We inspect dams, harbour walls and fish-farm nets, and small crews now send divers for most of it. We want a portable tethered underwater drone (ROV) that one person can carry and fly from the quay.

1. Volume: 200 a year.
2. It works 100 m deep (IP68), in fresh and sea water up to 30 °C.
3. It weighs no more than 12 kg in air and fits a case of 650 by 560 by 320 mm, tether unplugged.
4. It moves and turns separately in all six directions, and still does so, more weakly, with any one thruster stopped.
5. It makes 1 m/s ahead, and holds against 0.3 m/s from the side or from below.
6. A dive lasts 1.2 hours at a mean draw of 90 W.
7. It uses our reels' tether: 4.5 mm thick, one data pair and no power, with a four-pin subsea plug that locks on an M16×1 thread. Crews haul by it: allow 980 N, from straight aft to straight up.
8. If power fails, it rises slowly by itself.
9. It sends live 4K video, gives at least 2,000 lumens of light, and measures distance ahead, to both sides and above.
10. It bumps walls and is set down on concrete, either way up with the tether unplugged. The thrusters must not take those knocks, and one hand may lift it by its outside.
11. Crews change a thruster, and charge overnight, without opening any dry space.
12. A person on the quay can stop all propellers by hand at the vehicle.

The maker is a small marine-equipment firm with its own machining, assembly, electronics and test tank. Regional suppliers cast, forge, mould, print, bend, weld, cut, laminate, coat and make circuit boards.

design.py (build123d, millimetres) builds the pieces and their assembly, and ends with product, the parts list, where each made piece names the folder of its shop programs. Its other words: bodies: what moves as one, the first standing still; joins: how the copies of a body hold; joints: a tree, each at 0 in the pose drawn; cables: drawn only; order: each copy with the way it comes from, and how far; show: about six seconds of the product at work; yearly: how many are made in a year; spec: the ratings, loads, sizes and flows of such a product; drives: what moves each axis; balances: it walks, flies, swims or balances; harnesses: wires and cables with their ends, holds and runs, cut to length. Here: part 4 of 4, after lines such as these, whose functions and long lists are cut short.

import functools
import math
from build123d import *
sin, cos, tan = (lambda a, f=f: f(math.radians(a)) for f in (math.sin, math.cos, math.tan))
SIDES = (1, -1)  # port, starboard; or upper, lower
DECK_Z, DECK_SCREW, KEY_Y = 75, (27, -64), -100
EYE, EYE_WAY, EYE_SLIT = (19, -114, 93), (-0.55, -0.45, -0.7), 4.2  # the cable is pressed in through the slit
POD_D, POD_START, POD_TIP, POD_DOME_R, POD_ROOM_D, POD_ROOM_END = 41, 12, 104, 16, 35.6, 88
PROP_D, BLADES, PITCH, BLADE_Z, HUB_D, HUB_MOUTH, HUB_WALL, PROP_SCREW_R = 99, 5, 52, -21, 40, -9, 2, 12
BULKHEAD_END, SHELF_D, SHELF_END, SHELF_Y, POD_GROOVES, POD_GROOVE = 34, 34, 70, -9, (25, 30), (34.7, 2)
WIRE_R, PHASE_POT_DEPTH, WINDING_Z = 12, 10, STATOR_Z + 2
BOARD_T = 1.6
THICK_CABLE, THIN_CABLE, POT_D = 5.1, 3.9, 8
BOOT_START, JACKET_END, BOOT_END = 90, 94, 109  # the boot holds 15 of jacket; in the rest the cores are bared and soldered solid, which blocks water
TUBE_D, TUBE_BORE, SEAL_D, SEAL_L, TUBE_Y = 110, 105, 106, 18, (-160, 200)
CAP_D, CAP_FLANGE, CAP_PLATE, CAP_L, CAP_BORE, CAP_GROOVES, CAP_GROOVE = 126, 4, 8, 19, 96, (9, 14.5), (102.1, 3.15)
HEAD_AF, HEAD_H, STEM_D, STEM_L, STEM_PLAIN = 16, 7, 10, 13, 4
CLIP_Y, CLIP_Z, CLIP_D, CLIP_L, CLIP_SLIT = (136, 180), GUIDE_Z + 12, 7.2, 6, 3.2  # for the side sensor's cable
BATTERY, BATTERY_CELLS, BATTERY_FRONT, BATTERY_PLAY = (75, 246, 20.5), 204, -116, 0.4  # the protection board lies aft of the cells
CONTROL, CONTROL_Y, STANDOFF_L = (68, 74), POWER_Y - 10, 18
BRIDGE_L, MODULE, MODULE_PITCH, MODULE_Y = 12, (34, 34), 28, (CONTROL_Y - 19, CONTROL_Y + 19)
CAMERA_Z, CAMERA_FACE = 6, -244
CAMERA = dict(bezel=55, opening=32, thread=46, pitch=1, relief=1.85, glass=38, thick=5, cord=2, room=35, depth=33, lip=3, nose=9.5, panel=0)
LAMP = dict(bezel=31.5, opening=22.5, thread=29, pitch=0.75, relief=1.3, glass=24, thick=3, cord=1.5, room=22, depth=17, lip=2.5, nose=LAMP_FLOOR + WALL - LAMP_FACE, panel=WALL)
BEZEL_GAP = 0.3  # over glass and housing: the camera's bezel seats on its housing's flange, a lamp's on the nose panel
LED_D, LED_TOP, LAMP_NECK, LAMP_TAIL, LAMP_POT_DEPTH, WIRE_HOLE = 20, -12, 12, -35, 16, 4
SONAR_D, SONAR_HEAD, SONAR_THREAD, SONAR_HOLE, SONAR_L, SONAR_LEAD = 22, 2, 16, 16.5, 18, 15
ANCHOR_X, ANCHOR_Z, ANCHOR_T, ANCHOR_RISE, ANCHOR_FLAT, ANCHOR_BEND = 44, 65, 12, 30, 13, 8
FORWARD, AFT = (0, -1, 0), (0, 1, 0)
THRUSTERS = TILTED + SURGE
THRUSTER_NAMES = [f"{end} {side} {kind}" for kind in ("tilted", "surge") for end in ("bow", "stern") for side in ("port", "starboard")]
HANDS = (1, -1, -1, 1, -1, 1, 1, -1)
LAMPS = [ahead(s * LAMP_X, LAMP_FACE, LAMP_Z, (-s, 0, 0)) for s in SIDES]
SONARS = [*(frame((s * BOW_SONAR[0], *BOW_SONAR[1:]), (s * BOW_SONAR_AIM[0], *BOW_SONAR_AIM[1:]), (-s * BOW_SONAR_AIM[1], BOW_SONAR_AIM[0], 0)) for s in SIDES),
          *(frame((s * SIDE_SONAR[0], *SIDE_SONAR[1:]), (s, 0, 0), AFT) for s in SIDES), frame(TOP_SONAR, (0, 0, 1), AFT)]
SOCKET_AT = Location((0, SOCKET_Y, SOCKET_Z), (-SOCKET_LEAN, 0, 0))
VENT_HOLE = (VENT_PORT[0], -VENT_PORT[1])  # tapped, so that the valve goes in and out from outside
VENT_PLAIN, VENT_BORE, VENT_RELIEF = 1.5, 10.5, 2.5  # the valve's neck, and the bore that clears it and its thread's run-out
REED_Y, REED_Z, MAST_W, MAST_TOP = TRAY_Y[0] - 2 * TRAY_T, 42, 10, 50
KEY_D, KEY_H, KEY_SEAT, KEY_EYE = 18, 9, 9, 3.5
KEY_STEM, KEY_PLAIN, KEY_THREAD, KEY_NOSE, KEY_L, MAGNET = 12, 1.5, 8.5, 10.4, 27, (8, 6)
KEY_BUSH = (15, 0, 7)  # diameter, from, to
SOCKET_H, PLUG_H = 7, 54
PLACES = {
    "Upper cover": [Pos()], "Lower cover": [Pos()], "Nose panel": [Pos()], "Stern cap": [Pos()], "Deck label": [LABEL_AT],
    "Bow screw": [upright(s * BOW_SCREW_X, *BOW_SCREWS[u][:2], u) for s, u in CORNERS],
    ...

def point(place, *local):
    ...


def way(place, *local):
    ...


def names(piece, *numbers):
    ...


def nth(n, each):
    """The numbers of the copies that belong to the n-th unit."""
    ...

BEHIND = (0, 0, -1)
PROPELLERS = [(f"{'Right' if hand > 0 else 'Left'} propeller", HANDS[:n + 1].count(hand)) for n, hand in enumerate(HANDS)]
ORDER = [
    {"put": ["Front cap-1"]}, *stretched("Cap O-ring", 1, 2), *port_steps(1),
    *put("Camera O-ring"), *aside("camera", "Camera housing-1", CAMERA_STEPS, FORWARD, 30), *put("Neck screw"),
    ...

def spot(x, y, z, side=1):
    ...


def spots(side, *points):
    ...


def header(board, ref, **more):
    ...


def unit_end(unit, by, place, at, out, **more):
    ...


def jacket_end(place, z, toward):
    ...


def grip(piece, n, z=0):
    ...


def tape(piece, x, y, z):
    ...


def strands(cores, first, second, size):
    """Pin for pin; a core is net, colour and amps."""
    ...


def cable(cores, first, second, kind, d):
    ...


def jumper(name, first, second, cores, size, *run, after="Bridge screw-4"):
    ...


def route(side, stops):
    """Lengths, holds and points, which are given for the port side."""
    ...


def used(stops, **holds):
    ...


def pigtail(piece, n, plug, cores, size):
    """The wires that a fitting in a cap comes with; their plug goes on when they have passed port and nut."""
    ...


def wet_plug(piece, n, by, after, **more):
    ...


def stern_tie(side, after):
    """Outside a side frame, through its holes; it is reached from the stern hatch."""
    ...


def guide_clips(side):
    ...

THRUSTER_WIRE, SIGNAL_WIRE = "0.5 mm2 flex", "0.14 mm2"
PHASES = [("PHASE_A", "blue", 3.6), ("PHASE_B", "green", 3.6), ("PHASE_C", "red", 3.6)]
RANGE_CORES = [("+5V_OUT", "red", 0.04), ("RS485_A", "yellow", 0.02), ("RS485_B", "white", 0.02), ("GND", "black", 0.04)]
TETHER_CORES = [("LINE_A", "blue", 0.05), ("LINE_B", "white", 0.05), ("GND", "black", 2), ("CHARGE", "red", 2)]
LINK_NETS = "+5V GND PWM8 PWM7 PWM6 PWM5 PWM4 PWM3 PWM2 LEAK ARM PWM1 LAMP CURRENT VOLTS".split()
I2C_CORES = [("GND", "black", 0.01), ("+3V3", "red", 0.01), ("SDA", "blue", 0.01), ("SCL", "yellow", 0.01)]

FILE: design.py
# in the water, for each pair: from the socket to the unit
THRUSTER_WAYS = [
    [180, (35, -213, 17), (45, -220, 26), (55, -212, 36), (55, -195, 45), (42, -178, 55), (26, -162, 62), (16, -149, 64), "sleeve", 30, "eye", 37, (32, -110, 105)],
    [105, (35, 258, -20), (38, 264, -36), (40, 254, -51), (40, 236, -58), "sleeve", 120, (36, 198, -88), (25, 180, -108), (24, 160, -117), (34, 149, -112)],
    [150, (36, -213, -12), (49, -219, -6), (63, -211, -1), (70, -195, 1), (86, -183, 3), (110, -180, 8), "seam", 150,
     (165, -218, 15), (173, -232, 5), (178, -241, -15), (178, -245, -38), (179, -241, -58)],
    [128, (20, 260, 32), (41, 269, 31), (63, 260, 30), (72, 236, 29), "aft", 182, (74, 180, 27), (76, 130, 27), (77, 103, 19), (86, 87, 14), (108, 78, 11), "seam", 110,
     (168, 68, 16), (179, 55, 38), (180, 60, 60)]]
RANGE_WAYS = [
    [125, (45, -184, -42), (68, -176, -42), (86, -180, -26), (88, -195, -13)],
    [208, (17, 258, -26), (30, 276, -4), (48, 278, 22), (65, 262, 37), (74, 238, 38), "aft", CLIP_Y[1] - CLIP_Y[0], "fore", 135, (71, 108, 31), (69, 88, 21), (76, 68, 17), (100, 62, 13)],
    [105, (31, 218, 35), (27, 212, 51), (18, 201, 59), (6, 187, 58), "tube", 150, (0, 60, 61)]]
LAMP_WAY = [120, (46, -182, 28), (54, -176, 12), (68, -170, 10), (82, -177, 20)]
TETHER_WAY = [170, (0, 256, 2), (-2, 262, -18), (-2, 278, -28), (0, 288, -12), (0, 282, 12), (0, 264, 30)]
TETHER_EYE = (-21, 319, 127)  # the sleeve that closes the tether's eye round the link


def thruster_harnesses(n):
    place, driver, side, fitted = THRUSTERS[n - 1], f"Thruster driver board-{n}", SIDES[1 - n % 2], f"Pod screw-{2 * n}"
    cores, stops = [(f"VM{n}", "red", 5.6), ("GND", "black", 5.6), (f"PWM{n}", "white", 0.01)], THRUSTER_WAYS[(n - 1) // 2]
    eye = {"by": "Deck block-1", "at": spot(*EYE, side), "along": [side * EYE_WAY[0], *EYE_WAY[1:]], "after": fitted}
    holds = used(stops, eye=eye, seam=grip("Grommet", (n - 1) % 4 + 1, -2), sleeve=grip("Cable sleeve", (n - 1) % 4 + 1), aft=stern_tie(side, fitted))
    loop = [point(place, *p) for p in ((-7, 8, 76), (-8, 6, 48), (7, 5, 48), (8, 5, 72))]  # lets the pod come off the driver
    lead = {"name": f"Thruster {n}", "after": f"Pod-{n}", "holds": {**holds, "boot": grip("Pod boot", n, POD_TIP)},
            "ends": {"plug": wet_plug("Thruster socket", n, "M8 3", fitted, amps=8), "cores": jacket_end(place, JACKET_END, 1), "driver": header(driver, "J1")},
            "runs": [["plug", *route(side, stops), "boot", POD_TIP - JACKET_END, "cores"], ["cores", 110, *loop, "driver"]],
            "cables": [cable(cores, "plug", "cores", "3x0.5 PUR cable", THICK_CABLE)],
            "wires": strands([(f"{net}>{net[:-1]}" if net != "GND" else net, *core) for net, *core in cores], "cores", "driver", THRUSTER_WIRE)}
    # the winding's own solid wires go on to the driver: they lie in epoxy all the way through the water and apart in the pot, and have no strands to wick
    winding = unit_end(f"Stator-{n}", "lead", place, (0, WIRE_R, WINDING_Z), (0, 0, 1), pitch=1)
    phases = jumper(f"Phases {n}", winding, header(driver, "J2", after=f"Bulkhead screw-{2 * n}"), PHASES, "AWG22 enamelled",
                    95, point(place, 0, WIRE_R, BULKHEAD_END + 10), after=f"Lead sleeve-{n}")
    return [pigtail("Thruster socket", n, header("Power board-1", f"J{n}", amps=7), cores, THRUSTER_WIRE), lead, phases]


def range_harnesses(n):
    side, place, pair = SIDES[1 - n % 2], SONARS[n - 1], (n - 1) // 2
    after = "Grommet-4" if pair == 0 else "Lower starboard float-1"
    at_cap = [{"exit": [side, 0, 0]}, {}, {"exit": [0, 0, 1]}][pair]
    at_sensor = [{"exit": way(place, *BEHIND)}, {"exit": way(place, *BEHIND), "after": f"@side sensor {n}"}, {}][pair]
    lead = {"name": f"Range sensor {n}", "after": after,
            "ends": {"plug": wet_plug("Sensor socket", n, "M5 4", after, **at_cap), "unit": unit_end(f"Range sensor-{n}", "M5 4", place, (5.5, 0, -SONAR_LEAD), (1, 0, 0), **at_sensor)},
            "holds": used(RANGE_WAYS[pair], tube=tape("Pressure tube-1", 0, 160, (TUBE_D + THIN_CABLE) / 2 + 0.2), **guide_clips(side)),
            "runs": [["plug", *route(side, RANGE_WAYS[pair]), "unit"]], "cables": [cable(RANGE_CORES, "plug", "unit", "4x0.14 PUR cable", THIN_CABLE)]}
    return [pigtail("Sensor socket", n, header("Control board-1", f"J{n}"), RANGE_CORES, SIGNAL_WIRE), lead]


def lamp_harnesses(n):
    """The jacket ends in the resin, where the cores are bared and tinned solid."""
    side, place, jacket, cores = SIDES[n - 1], LAMPS[n - 1], LAMP_TAIL + 12, [(f"VLAMP{n}", "red", 0.45), ("GND", "black", 0.45)]
    lead = {"name": f"Lamp {n}", "after": f"LED module-{n}", "holds": {"neck": grip("Lamp potting", n, LAMP_TAIL + 2)},
            "ends": {"plug": wet_plug("Lamp socket", n, "M5 2", "Grommet-4", exit=[side, 0, 0]), "cores": jacket_end(place, jacket, -1),
                     "led": unit_end(f"LED module-{n}", "solder", place, (0, 0, -LAMP["depth"]), BEHIND, pitch=1.2)},
            "runs": [["plug", *route(side, LAMP_WAY), "neck", 10, "cores"], ["cores", 5, "led"]],
            "cables": [cable(cores, "plug", "cores", "2x0.14 PUR cable", THIN_CABLE)], "wires": strands(cores, "cores", "led", SIGNAL_WIRE)}
    return [pigtail("Lamp socket", n, header("Power board-1", f"J{n + 10}"), cores, SIGNAL_WIRE), lead]


def cord(d, finish, *points):
    """Through these points, each with the direction from the one before to the one after."""
    return {"d": d, "finish": finish, "through": [["hull", spot(*p), list((Vector(b) - Vector(a)).normalized())]
                                                  for a, p, b in zip([points[0], *points], points, [*points[1:], points[-1]])]}


def module_socket(unit, pins, turn):
    """JST GH socket in a module's edge; turn 0 is the port edge."""
    place = PLACES[unit][0] * Rot(0, 0, turn)
    return unit_end(unit + "-1", f"JST GH {pins}", place, (MODULE[0] / 2, 0, 5.1 + BOARD_T), (1, 0, 0), row=way(place, 0, 1, 0))


def own_lead(unit, at, out, **more):
    return unit_end(unit + "-1", "lead", PLACES[unit][0], at, out, **more)


USB_CORES = [("+5V", "red", 0.3), ("USB_DM", "white", 0.02), ("USB_DP", "green", 0.02), ("GND", "black", 0.3)]
ETHERNET_CORES = [("+5V", "red", 0.7), ("ETH_TXP", "orange", 0.02), ("ETH_TXN", "white", 0.02), ("ETH_RXP", "green", 0.02), ("ETH_RXN", "grey", 0.02), ("GND", "black", 0.7)]
HARNESSES = [
    *(harness for harnesses, count in ((thruster_harnesses, 8), (range_harnesses, 5), (lamp_harnesses, 2)) for n in range(1, count + 1) for harness in harnesses(n)),
    pigtail("Line socket", 1, header("Power board-1", "J13"), TETHER_CORES, SIGNAL_WIRE), pigtail("Depth sensor", 1, header("Control board-1", "J6"), I2C_CORES, "AWG28"),
    {"name": "Tether lead", "after": "Grommet-4", "ends": {"plug": wet_plug("Line socket", 1, "M8 4", "Grommet-4"), "unit": own_lead("Tether socket", (0, 0, -12), BEHIND)},
     "runs": [["plug", *route(1, TETHER_WAY), "unit"]], "cables": [cable(TETHER_CORES, "plug", "unit", "4x0.14 PUR cable", THIN_CABLE)]},
    {"name": "Tether", "ends": {"plug": unit_end("Tether socket-1", "M12 4", SOCKET_AT, (0, 0, PLUG_H), (0, 0, 1), drawn="Tether plug-1"),
                                "eye": {"by": "open", "at": spot(*TETHER_EYE), "out": [0.3, -0.1, 1]}},
     "runs": [{"via": ["plug", 230, *spots(1, (14, 258, 164), (24, 260, 198), (24, 274, 213), (14, 292, 205), (-3, 310, 169)), "eye"], "cover": "yellow sleeve"}],
     "cables": [cable(TETHER_CORES[:2], "plug", "eye", "2x0.14 PUR cable with aramid", THIN_CABLE)]},
    jumper("Battery", own_lead("Battery", (-18, BATTERY[1], 7.5), AFT), header("Power board-1", "J9"), [("GND", "black", 24), ("VCELL", "red", 24)], "AWG12 silicone",
           85, *spots(1, (-17, 158, -16), (-8, 172, -5)), after="Stop screw-2"),
    jumper("Key switch", own_lead("Reed switch", (8, 0, 2), (1, 0, 0)), header("Power board-1", "J10"), [("KEY", "white", 0.001), ("GND", "black", 0.001)], "AWG28", 120, *spots(1, (7, -94, 14), (8, -70, 6))),
    jumper("Leak probe", own_lead("Leak probe", (5, 0, 3), (1, 0, 0)), header("Power board-1", "J15"), [("LEAK", "yellow", 0.001), ("GND", "black", 0.001)], "AWG28", 110,
           *spots(1, (26, 106, -40), (41, 98, -30), (48.5, 94, -8), (43, 98, 14))),
    {**jumper("Compass", own_lead("Compass", (0, 1, 0), BEHIND, pitch=0.9), header("Control board-1", "J9"), I2C_CORES, "AWG28", 120, spot(0, -145, CAMERA_Z - 3), "mast", 108),
     "holds": {"mast": tape("Tray-1", -MAST_W / 2 - 1.2, REED_Y, 10)}},
    {"name": "Control link", "after": "Bridge screw-4", "ends": {"a": header("Power board-1", "J16", keyed="either way round"), "b": header("Control board-1", "J8", keyed="either way round")}, "runs": [["a", 20, "b"]],
     "wires": [[net, f"a.{pin}", f"b.{len(LINK_NETS) + 1 - pin}", "AWG28 " + {1: "red", 2: "black"}.get(pin, "grey"), 0.3 if pin < 3 else 0.01] for pin, net in enumerate(LINK_NETS, 1)]},
    jumper("Modem", header("Power board-1", "J14"), {**module_socket("Tether modem", 4, 90), "by": "JST PH 4"}, [*TETHER_CORES[:2], ("GND", "black", 1.1), ("+5V", "red", 1.1)], "AWG26", 50),
    jumper("Ethernet", module_socket("Tether modem", 6, 0), module_socket("Video encoder", 6, 0), ETHERNET_CORES, "AWG28", 50),
    jumper("Telemetry", header("Control board-1", "J7"), module_socket("Video encoder", 3, 180), [("TX", "blue", 0.01), ("RX", "green", 0.01), ("GND", "black", 0.01)], "AWG28", 55),
    {"name": "Camera", "after": "Bridge screw-4", "ends": {"a": own_lead("Camera module", (0, 0, 0), BEHIND), "b": module_socket("Video encoder", 4, -90)},
     "holds": {"mast": tape("Tray-1", -MAST_W / 2 - 1.6, REED_Y, 22)}, "runs": [["a", 128, spot(0, -145, CAMERA_Z), "mast", 112, "b"]], "cables": [cable(USB_CORES, "a", "b", "4x0.08 screened cable", 2.8)]},
]
CORDS = [cord(4.5, "yellow plastic", TETHER_EYE, (-19, 319, 106), (-15, 320, 86), (-22, 317, 78), (-29, 315, 86), (-27, 317, 106), (-24, 320, 127), (-23, 330, 166), (-25, 346, 208)),
         cord(11, "black rubber", (-23, 318, 110), (-22, 319, 129)),
         cord(2.5, "black rubber", (KEY_D / 2, KEY_Y, 88.5), (-KEY_D / 2, KEY_Y, 88.5), (-12, -88, 84), (-8, -68, 79), (-7, -62, 86), (-6, -62, 100), (-13, -62, 115), (-8, -62, 121),
              (-2, -62, 110), (-6, -62, 98)),
         cord(6.5, "black rubber", (-7, -62, 84), (-6, -62, 100))]

# ================================================================ product
ALUMINIUM, EXTRUDED, SHEET, STAINLESS = "aluminium 6061-T6", "aluminium 6063-T6", "aluminium 5052-H32", "stainless steel 316"
BLACK, ANODISED, HULL_PAINT = "#1c1d20 plastic", "black anodised", "#62789f paint"


def made(material, finish, *pieces, **more):
    return {name: {"folder": name.lower().replace(" ", "_"), "material": material, "finish": finish, **more} for name in pieces}


def bought(what, *pieces, **more):
    return {name: {"bought": what, **more} for name in pieces}


def screws(what, *pieces):
    """A4 stainless; the machine screws come with a polyamide locking patch, which their names don't tell."""
    return bought(what, *pieces, material=STAINLESS, finish="stainless steel")


def seals(what, *pieces):
    return bought(what, *pieces, material="rubber FKM", finish="black rubber")


def thread(male, d, pitch, z0, z1, x=0, y=0):
    return {"male": male, "d": d, "pitch": pitch, "from": [x, y, z0], "to": [x, y, z1]}


def panel_nut(name, d, pitch, high, grams):
    return bought(f"thin panel nut M{d}x{pitch}, {high} thick", name, material=STAINLESS, finish="stainless steel", grams=grams, threads=[thread(False, d, pitch, 0, high)])


def bulkhead_socket(name, contacts):
    return bought(f"subsea bulkhead socket M10x1, {contacts}, 30 bar mated or open, with pigtail", name, material=ALUMINIUM, finish="red anodised", grams=6,
                  threads=[thread(True, STEM_D, 1, -STEM_PLAIN, -STEM_L)])


def spacer(name, length):
    return bought(f"hexagon standoff M3 x {length}, male and female", name, material=ALUMINIUM, finish="aluminium", grams=1,
                  threads=[thread(True, 3, 0.5, 0, -6), thread(False, 3, 0.5, length, length - 7)])


def pairs(first, second, how):
    """Joins the copies of one list to those of another, shared out evenly."""
    return [[name, second[k * len(second) // len(first)], how] for k, name in enumerate(first)]


MOTOR = "frameless brushless outrunner motor 2814, 170 KV, 24 V 100 W, 9 slots 12 magnets, epoxy coated for flooded use"
QUICK_LINK = "quick link 4 mm, long, with screwed gate, 2.8 kN"
MODULE_FEET = [thread(False, 2, 0.4, 0, 4.6, k * MODULE_PITCH / 2, k * MODULE_PITCH / 2) for k in SIDES]
CABLE_RESIN = "two-part polyurethane potting resin for subsea cables, bonds to PUR and primed aluminium"
PROPELLER_JOINTS = [name + " propeller" for name in THRUSTER_NAMES]


# thrust of each thruster toward its pod: dive, run ahead, turn, slide sideways, climb ahead
MANOEUVRES = [(-1, -1, 1, 1, 0, 0, 0, 0), (0, 0, 0, 0, 2, 2, 2, 2), (0, 0, 0, 0, 1, -1, 1, -1), (1, -1, 1, -1, 0, 0, 0, 0), (1, 1, -1, -1, 1, 1, 1, 1)]
SHOW = [{"move": {joint: 360 * hand * sum(thrusts) for joint, hand, thrusts in zip(PROPELLER_JOINTS, HANDS, zip(*MANOEUVRES[:k + 1]))}, "seconds": 1, "steady": True}
        for k in range(len(MANOEUVRES))]

product = {
    "name": "Underwater ROV drone with eight thrusters",
    "yearly": 200,
    "pieces": {
        **made("PC-ABS", HULL_PAINT, "Upper cover", "Stern cap"), **made("PC-ABS", "#3d4a5e paint", "Lower cover"),
        **made("PC-ABS", "#2b2d31 paint", "Nose panel"),
        **made("PET", "#a9bcc8 plastic", "Deck label"), **made("PET", "white plastic", "Tray liner"),
        **made(EXTRUDED, ANODISED, "Bow hoop", "Stern hoop", "Strut"),
        **made("phenolic laminate", "#303236 plastic", "Upper rail", "Lower rail"),
        **made("PA6-GF30", BLACK, "Pinned socket", "Bolted socket", "Thruster pylon", "Thruster mount"),
        **made("PC", BLACK, "Duct", "Right propeller", "Left propeller"),
        **made(ALUMINIUM, ANODISED, "Strut foot", "Nut plate", "Strut shim", "Rail sleeve", "Hoop sleeve", "Motor base", "Pod bulkhead", "Pod", "Rotor plate", "Pressure tube", "Front cap"),
        **made(ALUMINIUM, ANODISED, "Rear cap", threads=[thread(False, STEM_D, 1, -VENT_RELIEF, -CAP_PLATE, *VENT_HOLE)]),
        **made(ALUMINIUM, "anodised aluminium", "Cradle", "Stern bar"), **made(ALUMINIUM, "polished aluminium", "Reflector"),
        **made(ALUMINIUM, ANODISED, "Camera housing", threads=[thread(True, CAMERA["thread"], 1, 0, -7)]),
        **made(ALUMINIUM, ANODISED, "Camera bezel", threads=[thread(False, CAMERA["thread"], 1, -7, BEZEL_GAP - CAMERA["relief"])]),
        **made(ALUMINIUM, ANODISED, "Lamp cup", threads=[thread(True, LAMP["thread"], 0.75, 0, -6)]),
        **made(ALUMINIUM, ANODISED, "Lamp bezel", threads=[thread(False, LAMP["thread"], 0.75, -6, BEZEL_GAP - LAMP["relief"])]),
        **made(STAINLESS, "stainless steel", "Shaft", "Shaft collar", "Trim weight"),
        **made(SHEET, "anodised aluminium", "Port side frame", "Starboard side frame"), **made(SHEET, "aluminium", "Tray", "Module bridge", "Battery stop"),
        **made(ALUMINIUM, ANODISED, "Tether bracket"),
        **made("foam", "#d8c58a plastic", "Upper port float", "Upper starboard float", "Lower port float", "Lower starboard float", "Corner float", "Stern float", "Rail float"),  # rigid PVC foam H160
        **made("PA12", BLACK, "Battery carrier", "Stud", "Deck block", "Port lead guide", "Starboard lead guide"), **made("PA12", HULL_PAINT, "Shoulder cover"),
        **made(ALUMINIUM, ANODISED, "Switch key", threads=[thread(True, KEY_STEM, 1, -KEY_PLAIN, -KEY_THREAD)]),
        **made("silicone", "#c98f9a rubber", "Thermal pad"), **made("foam", "black rubber", "Battery pad"),
        **made("FR4", "green plastic", "Thruster driver board", "Power board", "Control board"),
        **bought(MOTOR, "Stator", material="electrical steel M270-35A", finish="copper", grams=52),
        **bought(MOTOR, "Magnet ring", material="stainless steel 430", finish="stainless steel", grams=36),
        **bought("flanged plain bush 5 x 7 x 5, flange 11, plastic", "Sleeve bearing", material="PPS-GF40", finish="dark grey plastic", grams=0.22),
        **bought("lithium-ion battery 6S2P 18650, 22.2 V 6 Ah 133 Wh, 30 A, with protection board, balancing, thermistor and charge cut-off", "Battery",
                 material="PVC", finish="#2b5fb4 plastic", grams=640),
        **bought("4K camera module, 1/2.3 inch, f/2.8, 95 degrees, USB, 5 V 1.5 W", "Camera module", material="PC", finish="black plastic", grams=22),
        **bought("H.265 video encoder module, USB and UART in, Ethernet out, 5 V 2 W", "Video encoder", material="FR4", finish="#22407c plastic", grams=12, threads=MODULE_FEET),
        **bought("two-wire power-line Ethernet modem module, 5 V 2 W", "Tether modem", material="FR4", finish="#22407c plastic", grams=12, threads=MODULE_FEET),
        **bought("LED module with current regulator, thermal fold-back from 60 C and solder pads, 24 V 10 W, 1200 lm", "LED module", material=ALUMINIUM, finish="#f2c230 plastic", grams=5),
        **bought("underwater ultrasonic range sensor M16x1, RS-485, 5 V 0.2 W, 30 bar, M5 socket", "Range sensor", material="acetal (POM)", finish="#cfd6d8 plastic", grams=8,
                 threads=[thread(True, SONAR_THREAD, 1, 0, -10)]),
        **bought("depth and temperature sensor M10x1, 30 bar, I2C, 3.3 V", "Depth sensor", material=STAINLESS, finish="stainless steel", grams=16,
                 threads=[thread(True, STEM_D, 1, -STEM_PLAIN, -STEM_L)]),
        **bulkhead_socket("Thruster socket", "3 pins 8 A, for an M8 plug"), **bulkhead_socket("Line socket", "4 pins 4 A, for an M8 plug"),
        **bulkhead_socket("Sensor socket", "4 pins 1 A, for an M5 plug"), **bulkhead_socket("Lamp socket", "2 pins 1 A, for an M5 plug"),
        **bought("subsea pressure relief valve M10x1 with vacuum test port, opens outward at 0.5 bar, tight to 95 bar from outside", "Relief valve",
                 material=ALUMINIUM, finish="red anodised", grams=11, threads=[thread(True, STEM_D, 1, -VENT_PLAIN, -STEM_L)]),
        **bought("three-axis magnetometer module, potted, with leads, I2C, 3.3 V", "Compass", material="ABS", finish="black plastic", grams=0.5),
        **bought("reed switch in a flat case with leads, 100 V 0.5 A, 10 to 15 AT", "Reed switch", material="ABS", finish="white plastic", grams=1),
        **bought("leak probe, sponge tip with leads, 3.3 V", "Leak probe", material="ABS", finish="yellow plastic", grams=1),
        **bought("toughened glass disc 38 x 5", "Camera window", material="glass", finish="clear", grams=14),
        **bought("toughened glass disc 24 x 3", "Lamp window", material="glass", finish="clear", grams=3.4),
        **bought(QUICK_LINK, "Tether link", material=STAINLESS, finish="stainless steel", grams=11),
        **bought(QUICK_LINK, "Link gate", material=STAINLESS, finish="stainless steel", grams=4),
        **bought("two-part marine epoxy for potting, thin, cured hot for 130 C", "Phase potting", material="resin", finish="black plastic", grams=0.8),
        **bought("two-part marine epoxy paste for potting, non-sag, for 130 C", "Lead seal", material="resin", finish="black plastic", grams=0.15),
        **bought(CABLE_RESIN, "Pod boot", material="resin", finish="black plastic", grams=6),
        **bought(CABLE_RESIN, "Lamp potting", material="resin", finish="black plastic", grams=0.7),
        **bought("subsea bulkhead socket M12x1, 4 pins, 30 bar, with moulded lead and plug", "Tether socket", material=STAINLESS, finish="blackened steel", grams=30,
                 threads=[thread(True, 12, 1, 0, -12), thread(True, 16, 1, SOCKET_H, SOCKET_H + 10)]),
        **bought("subsea cable plug with locking ring M16x1, 4 pins, 30 bar, overmoulded", "Tether plug", material="acetal (POM)", finish="black plastic", grams=14,
                 threads=[thread(False, 16, 1, SOCKET_H, SOCKET_H + 10)]),
        **bought("slit rubber grommet for a 12 mm hole, 12 x 5, 6.5 mm panel", "Grommet", material="rubber EPDM", finish="black rubber", grams=1.5),
        **bought("knurled threaded insert for plastics M12x1, 15 x 7", "Key insert", material=STAINLESS, finish="stainless steel", grams=4,
                 threads=[thread(False, KEY_STEM, 1, *KEY_BUSH[1:])]),
        **bought("knurled compression limiter for plastics, 8 x 4.5 x 13, plain bore", "Compression limiter", material=ALUMINIUM, finish="anodised aluminium", grams=1.2),
        **bought("aluminium round spacer M6 x 8, plain, outside 16", "Bracket post", material=ALUMINIUM, finish=ANODISED, grams=3.6),
        **bought("slit rubber cable sleeve 5 x 12 x 12, as a grommet", "Cable sleeve", material="rubber CR", finish="black rubber", grams=1.4),
        **bought("rubber insulating sleeve 3 x 4 x 33", "Lead sleeve", material="rubber CR", finish="black rubber", grams=0.25),
        **bought("MAGNET 8x6", "Key magnet"),
        **seals("ORING 102x2.5", "Cap O-ring"), **seals("ORING 34.5x1.5", "Pod O-ring"), **seals("ORING 10x1.5", "Port O-ring"),
        **seals("ORING 31x1.5", "Camera O-ring"), **seals("ORING 38x2", "Window O-ring"), **seals("ORING 24x1.5", "Lamp O-ring"),
        **panel_nut("Port nut", STEM_D, 1, 3, 2.2), **panel_nut("Sensor nut", SONAR_THREAD, 1, 2.5, 2.3), **panel_nut("Socket nut", 12, 1, 4, 4.4),
        **spacer("Long spacer", STANDOFF_L), **spacer("Short spacer", BRIDGE_L),
        **screws("ISO7380 M2.5x6", "Driver screw"), **screws("ISO7380 M3x6", "Propeller screw", "Bridge screw", "Camera screw"),
        **screws("ISO7380 M3x8", "Duct screw", "Deck screw", "Stop screw"), **screws("ISO7380 M3x30", "Bow screw"),
        **screws("ISO7380 M4x10", "Frame screw"), **screws("ISO7380 M4x8", "Mount screw", "Guide screw", "Stern screw"), **screws("ISO7380 M4x12", "Pod screw"),
        **screws("ISO7380 M4x16", "Rail screw", "Trim screw"), **screws("ISO7380 M4x25", "Hoop screw"), **screws("ISO7380 M4x30", "Foot screw", "Pylon screw"),
        **screws("ISO10642 M4x12", "Root screw"), **screws("ISO7380 M6x10", "Bar screw"), **screws("ISO4762 M3x14", "Neck screw"),
        **screws("ISO7380 M6x30", "Bracket screw"), **screws("ISO4762 M3x12", "Cap screw"), **screws("ISO4762 M2x5", "Module screw"),
        **screws("ISO4026 M3x4", "Set screw"), **screws("ISO4026 M3x6", "Pod lock screw"), **screws("TAPPING 2.9x9.5", "Seam screw", "Tray screw"),
        **bought("slotted spring pin ISO 8752 3 x 14, heavy duty", "Cross pin", material="stainless spring steel 301", finish="stainless steel", grams=0.5),
        **screws("ISO10642 M3x12", "Bulkhead screw"), **screws("ISO4762 M3x40", "Leg screw"), **screws("ISO10642 M3x10", "Lap screw"),
        **screws("CLINCH M4", "Tab nut", "Web nut"), **screws("STANDOFF M3x8", "Tray standoff"),
        **screws("INSERT M3x4", "Insert M3"), **screws("INSERT M4x6", "Insert M4"),
    },
    "bodies": {"hull": [], **{name + " rotor": [*(f"{piece}-{n}" for piece in ("Magnet ring", "Rotor plate", "Shaft", "Shaft collar")), *names(*PROPELLERS[n - 1]),
                                                *names("Set screw", *nth(n, 2)), *names("Propeller screw", *nth(n, 2))] for n, name in enumerate(THRUSTER_NAMES, 1)}},
    "joins": [
        *pairs(names("Sleeve bearing"), names("Motor base"), "press"), *pairs(names("Stator"), names("Motor base"), "glue"),
        *pairs(names("Magnet ring"), names("Rotor plate"), "glue"),
        # the knurled inserts and limiters are set hot
        *pairs(names("Insert M4"), names("Thruster pylon") + ["Lower cover-1"] * 2, "press"),
        *pairs(names("Insert M3"), ["Nose panel-1", "Nose panel-1", "Upper cover-1", "Battery carrier-1", *names("Thruster pylon")], "press"),
        ["Key insert-1", "Deck block-1", "press"], *pairs(names("Compression limiter"), ["Upper cover-1", "Lower cover-1"], "press"),
        # nuts and standoffs are self-clinching
        *(join for nut in ("Tab nut", "Web nut") for join in pairs(names(nut), ["Port side frame-1", "Starboard side frame-1"], "press")),
        *pairs(names("Tray standoff"), ["Tray-1"], "press"),
        *(join for piece, how in (("Stud", "glue"), ("Cross pin", "press")) for join in pairs(names(piece), names("Bow hoop") + names("Stern hoop"), how)),
        *pairs(names("Pinned socket"), names("Upper rail") + names("Lower rail"), "glue"), *pairs(names("Bolted socket"), names("Lower rail") + names("Upper rail"), "glue"),
        *pairs(names("Nut plate", 1, 2), names("Rail float"), "glue"),
        *([f"{level} {side.lower()} float-1", f"{side} side frame-1", "glue"] for level in ("Upper", "Lower") for side in ("Port", "Starboard")),
        *(join for resin, holder in (("Phase potting", "Pod bulkhead"), ("Pod boot", "Pod"), ("Lamp potting", "Lamp cup")) for join in pairs(names(resin), names(holder), "glue")),
        *pairs(names("Stern float"), ["Stern cap-1"], "glue"), *pairs(names("Corner float"), ["Pressure tube-1"], "glue"), *pairs(names("Cradle"), ["Pressure tube-1"], "glue"),
        *pairs(names("Lead seal"), names("Stator"), "glue"), *pairs(names("Lead sleeve"), names("Lead seal"), "glue"),
        *pairs(names("LED module"), names("Lamp cup"), "glue"), *pairs(names("Shoulder cover"), names("Duct", 1, 2), "glue"),
        ["Deck label-1", "Upper cover-1", "glue"], ["Key magnet-1", "Switch key-1", "glue"], ["Battery pad-1", "Battery carrier-1", "glue"], ["Reed switch-1", "Tray-1", "glue"],
        ["Tray liner-1", "Tray-1", "glue"], ["Leak probe-1", "Battery carrier-1", "glue"], ["Compass-1", "Camera housing-1", "glue"],
        ["Tether link-1", "Tether bracket-1", "linked"],
    ],
    "joints": [{"name": name + " propeller", "type": "hinge", "on": "hull", "moves": name + " rotor", "at": point(place, 0, 0, BLADE_Z), "axis": way(place, 0, 0, 1)}
               for name, place in zip(THRUSTER_NAMES, THRUSTERS)],
    "drives": [{"joint": joint, "by": [f"Stator-{n}", f"Magnet ring-{n}"], "rated": 0.2, "peak": 0.4, "speed": 18000} for n, joint in enumerate(PROPELLER_JOINTS, 1)],
    "balances": True,
    "order": ORDER,
    "harnesses": HARNESSES,
    "cables": CORDS,
    "show": [{"light": True, "seconds": 1}, *SHOW],
    "spec": {"grams": 10000, "volts": 22.2, "watts": 90, "run_hours": 1.2, "ip": 68, "depth_m": 100, "rpm": 3000,
             "loads": [{"on": "Tether bracket-1", "newtons": 980, "way": [0, cos(rise), sin(rise)]} for rise in (0, ANCHOR_RISE, 90)]},
}
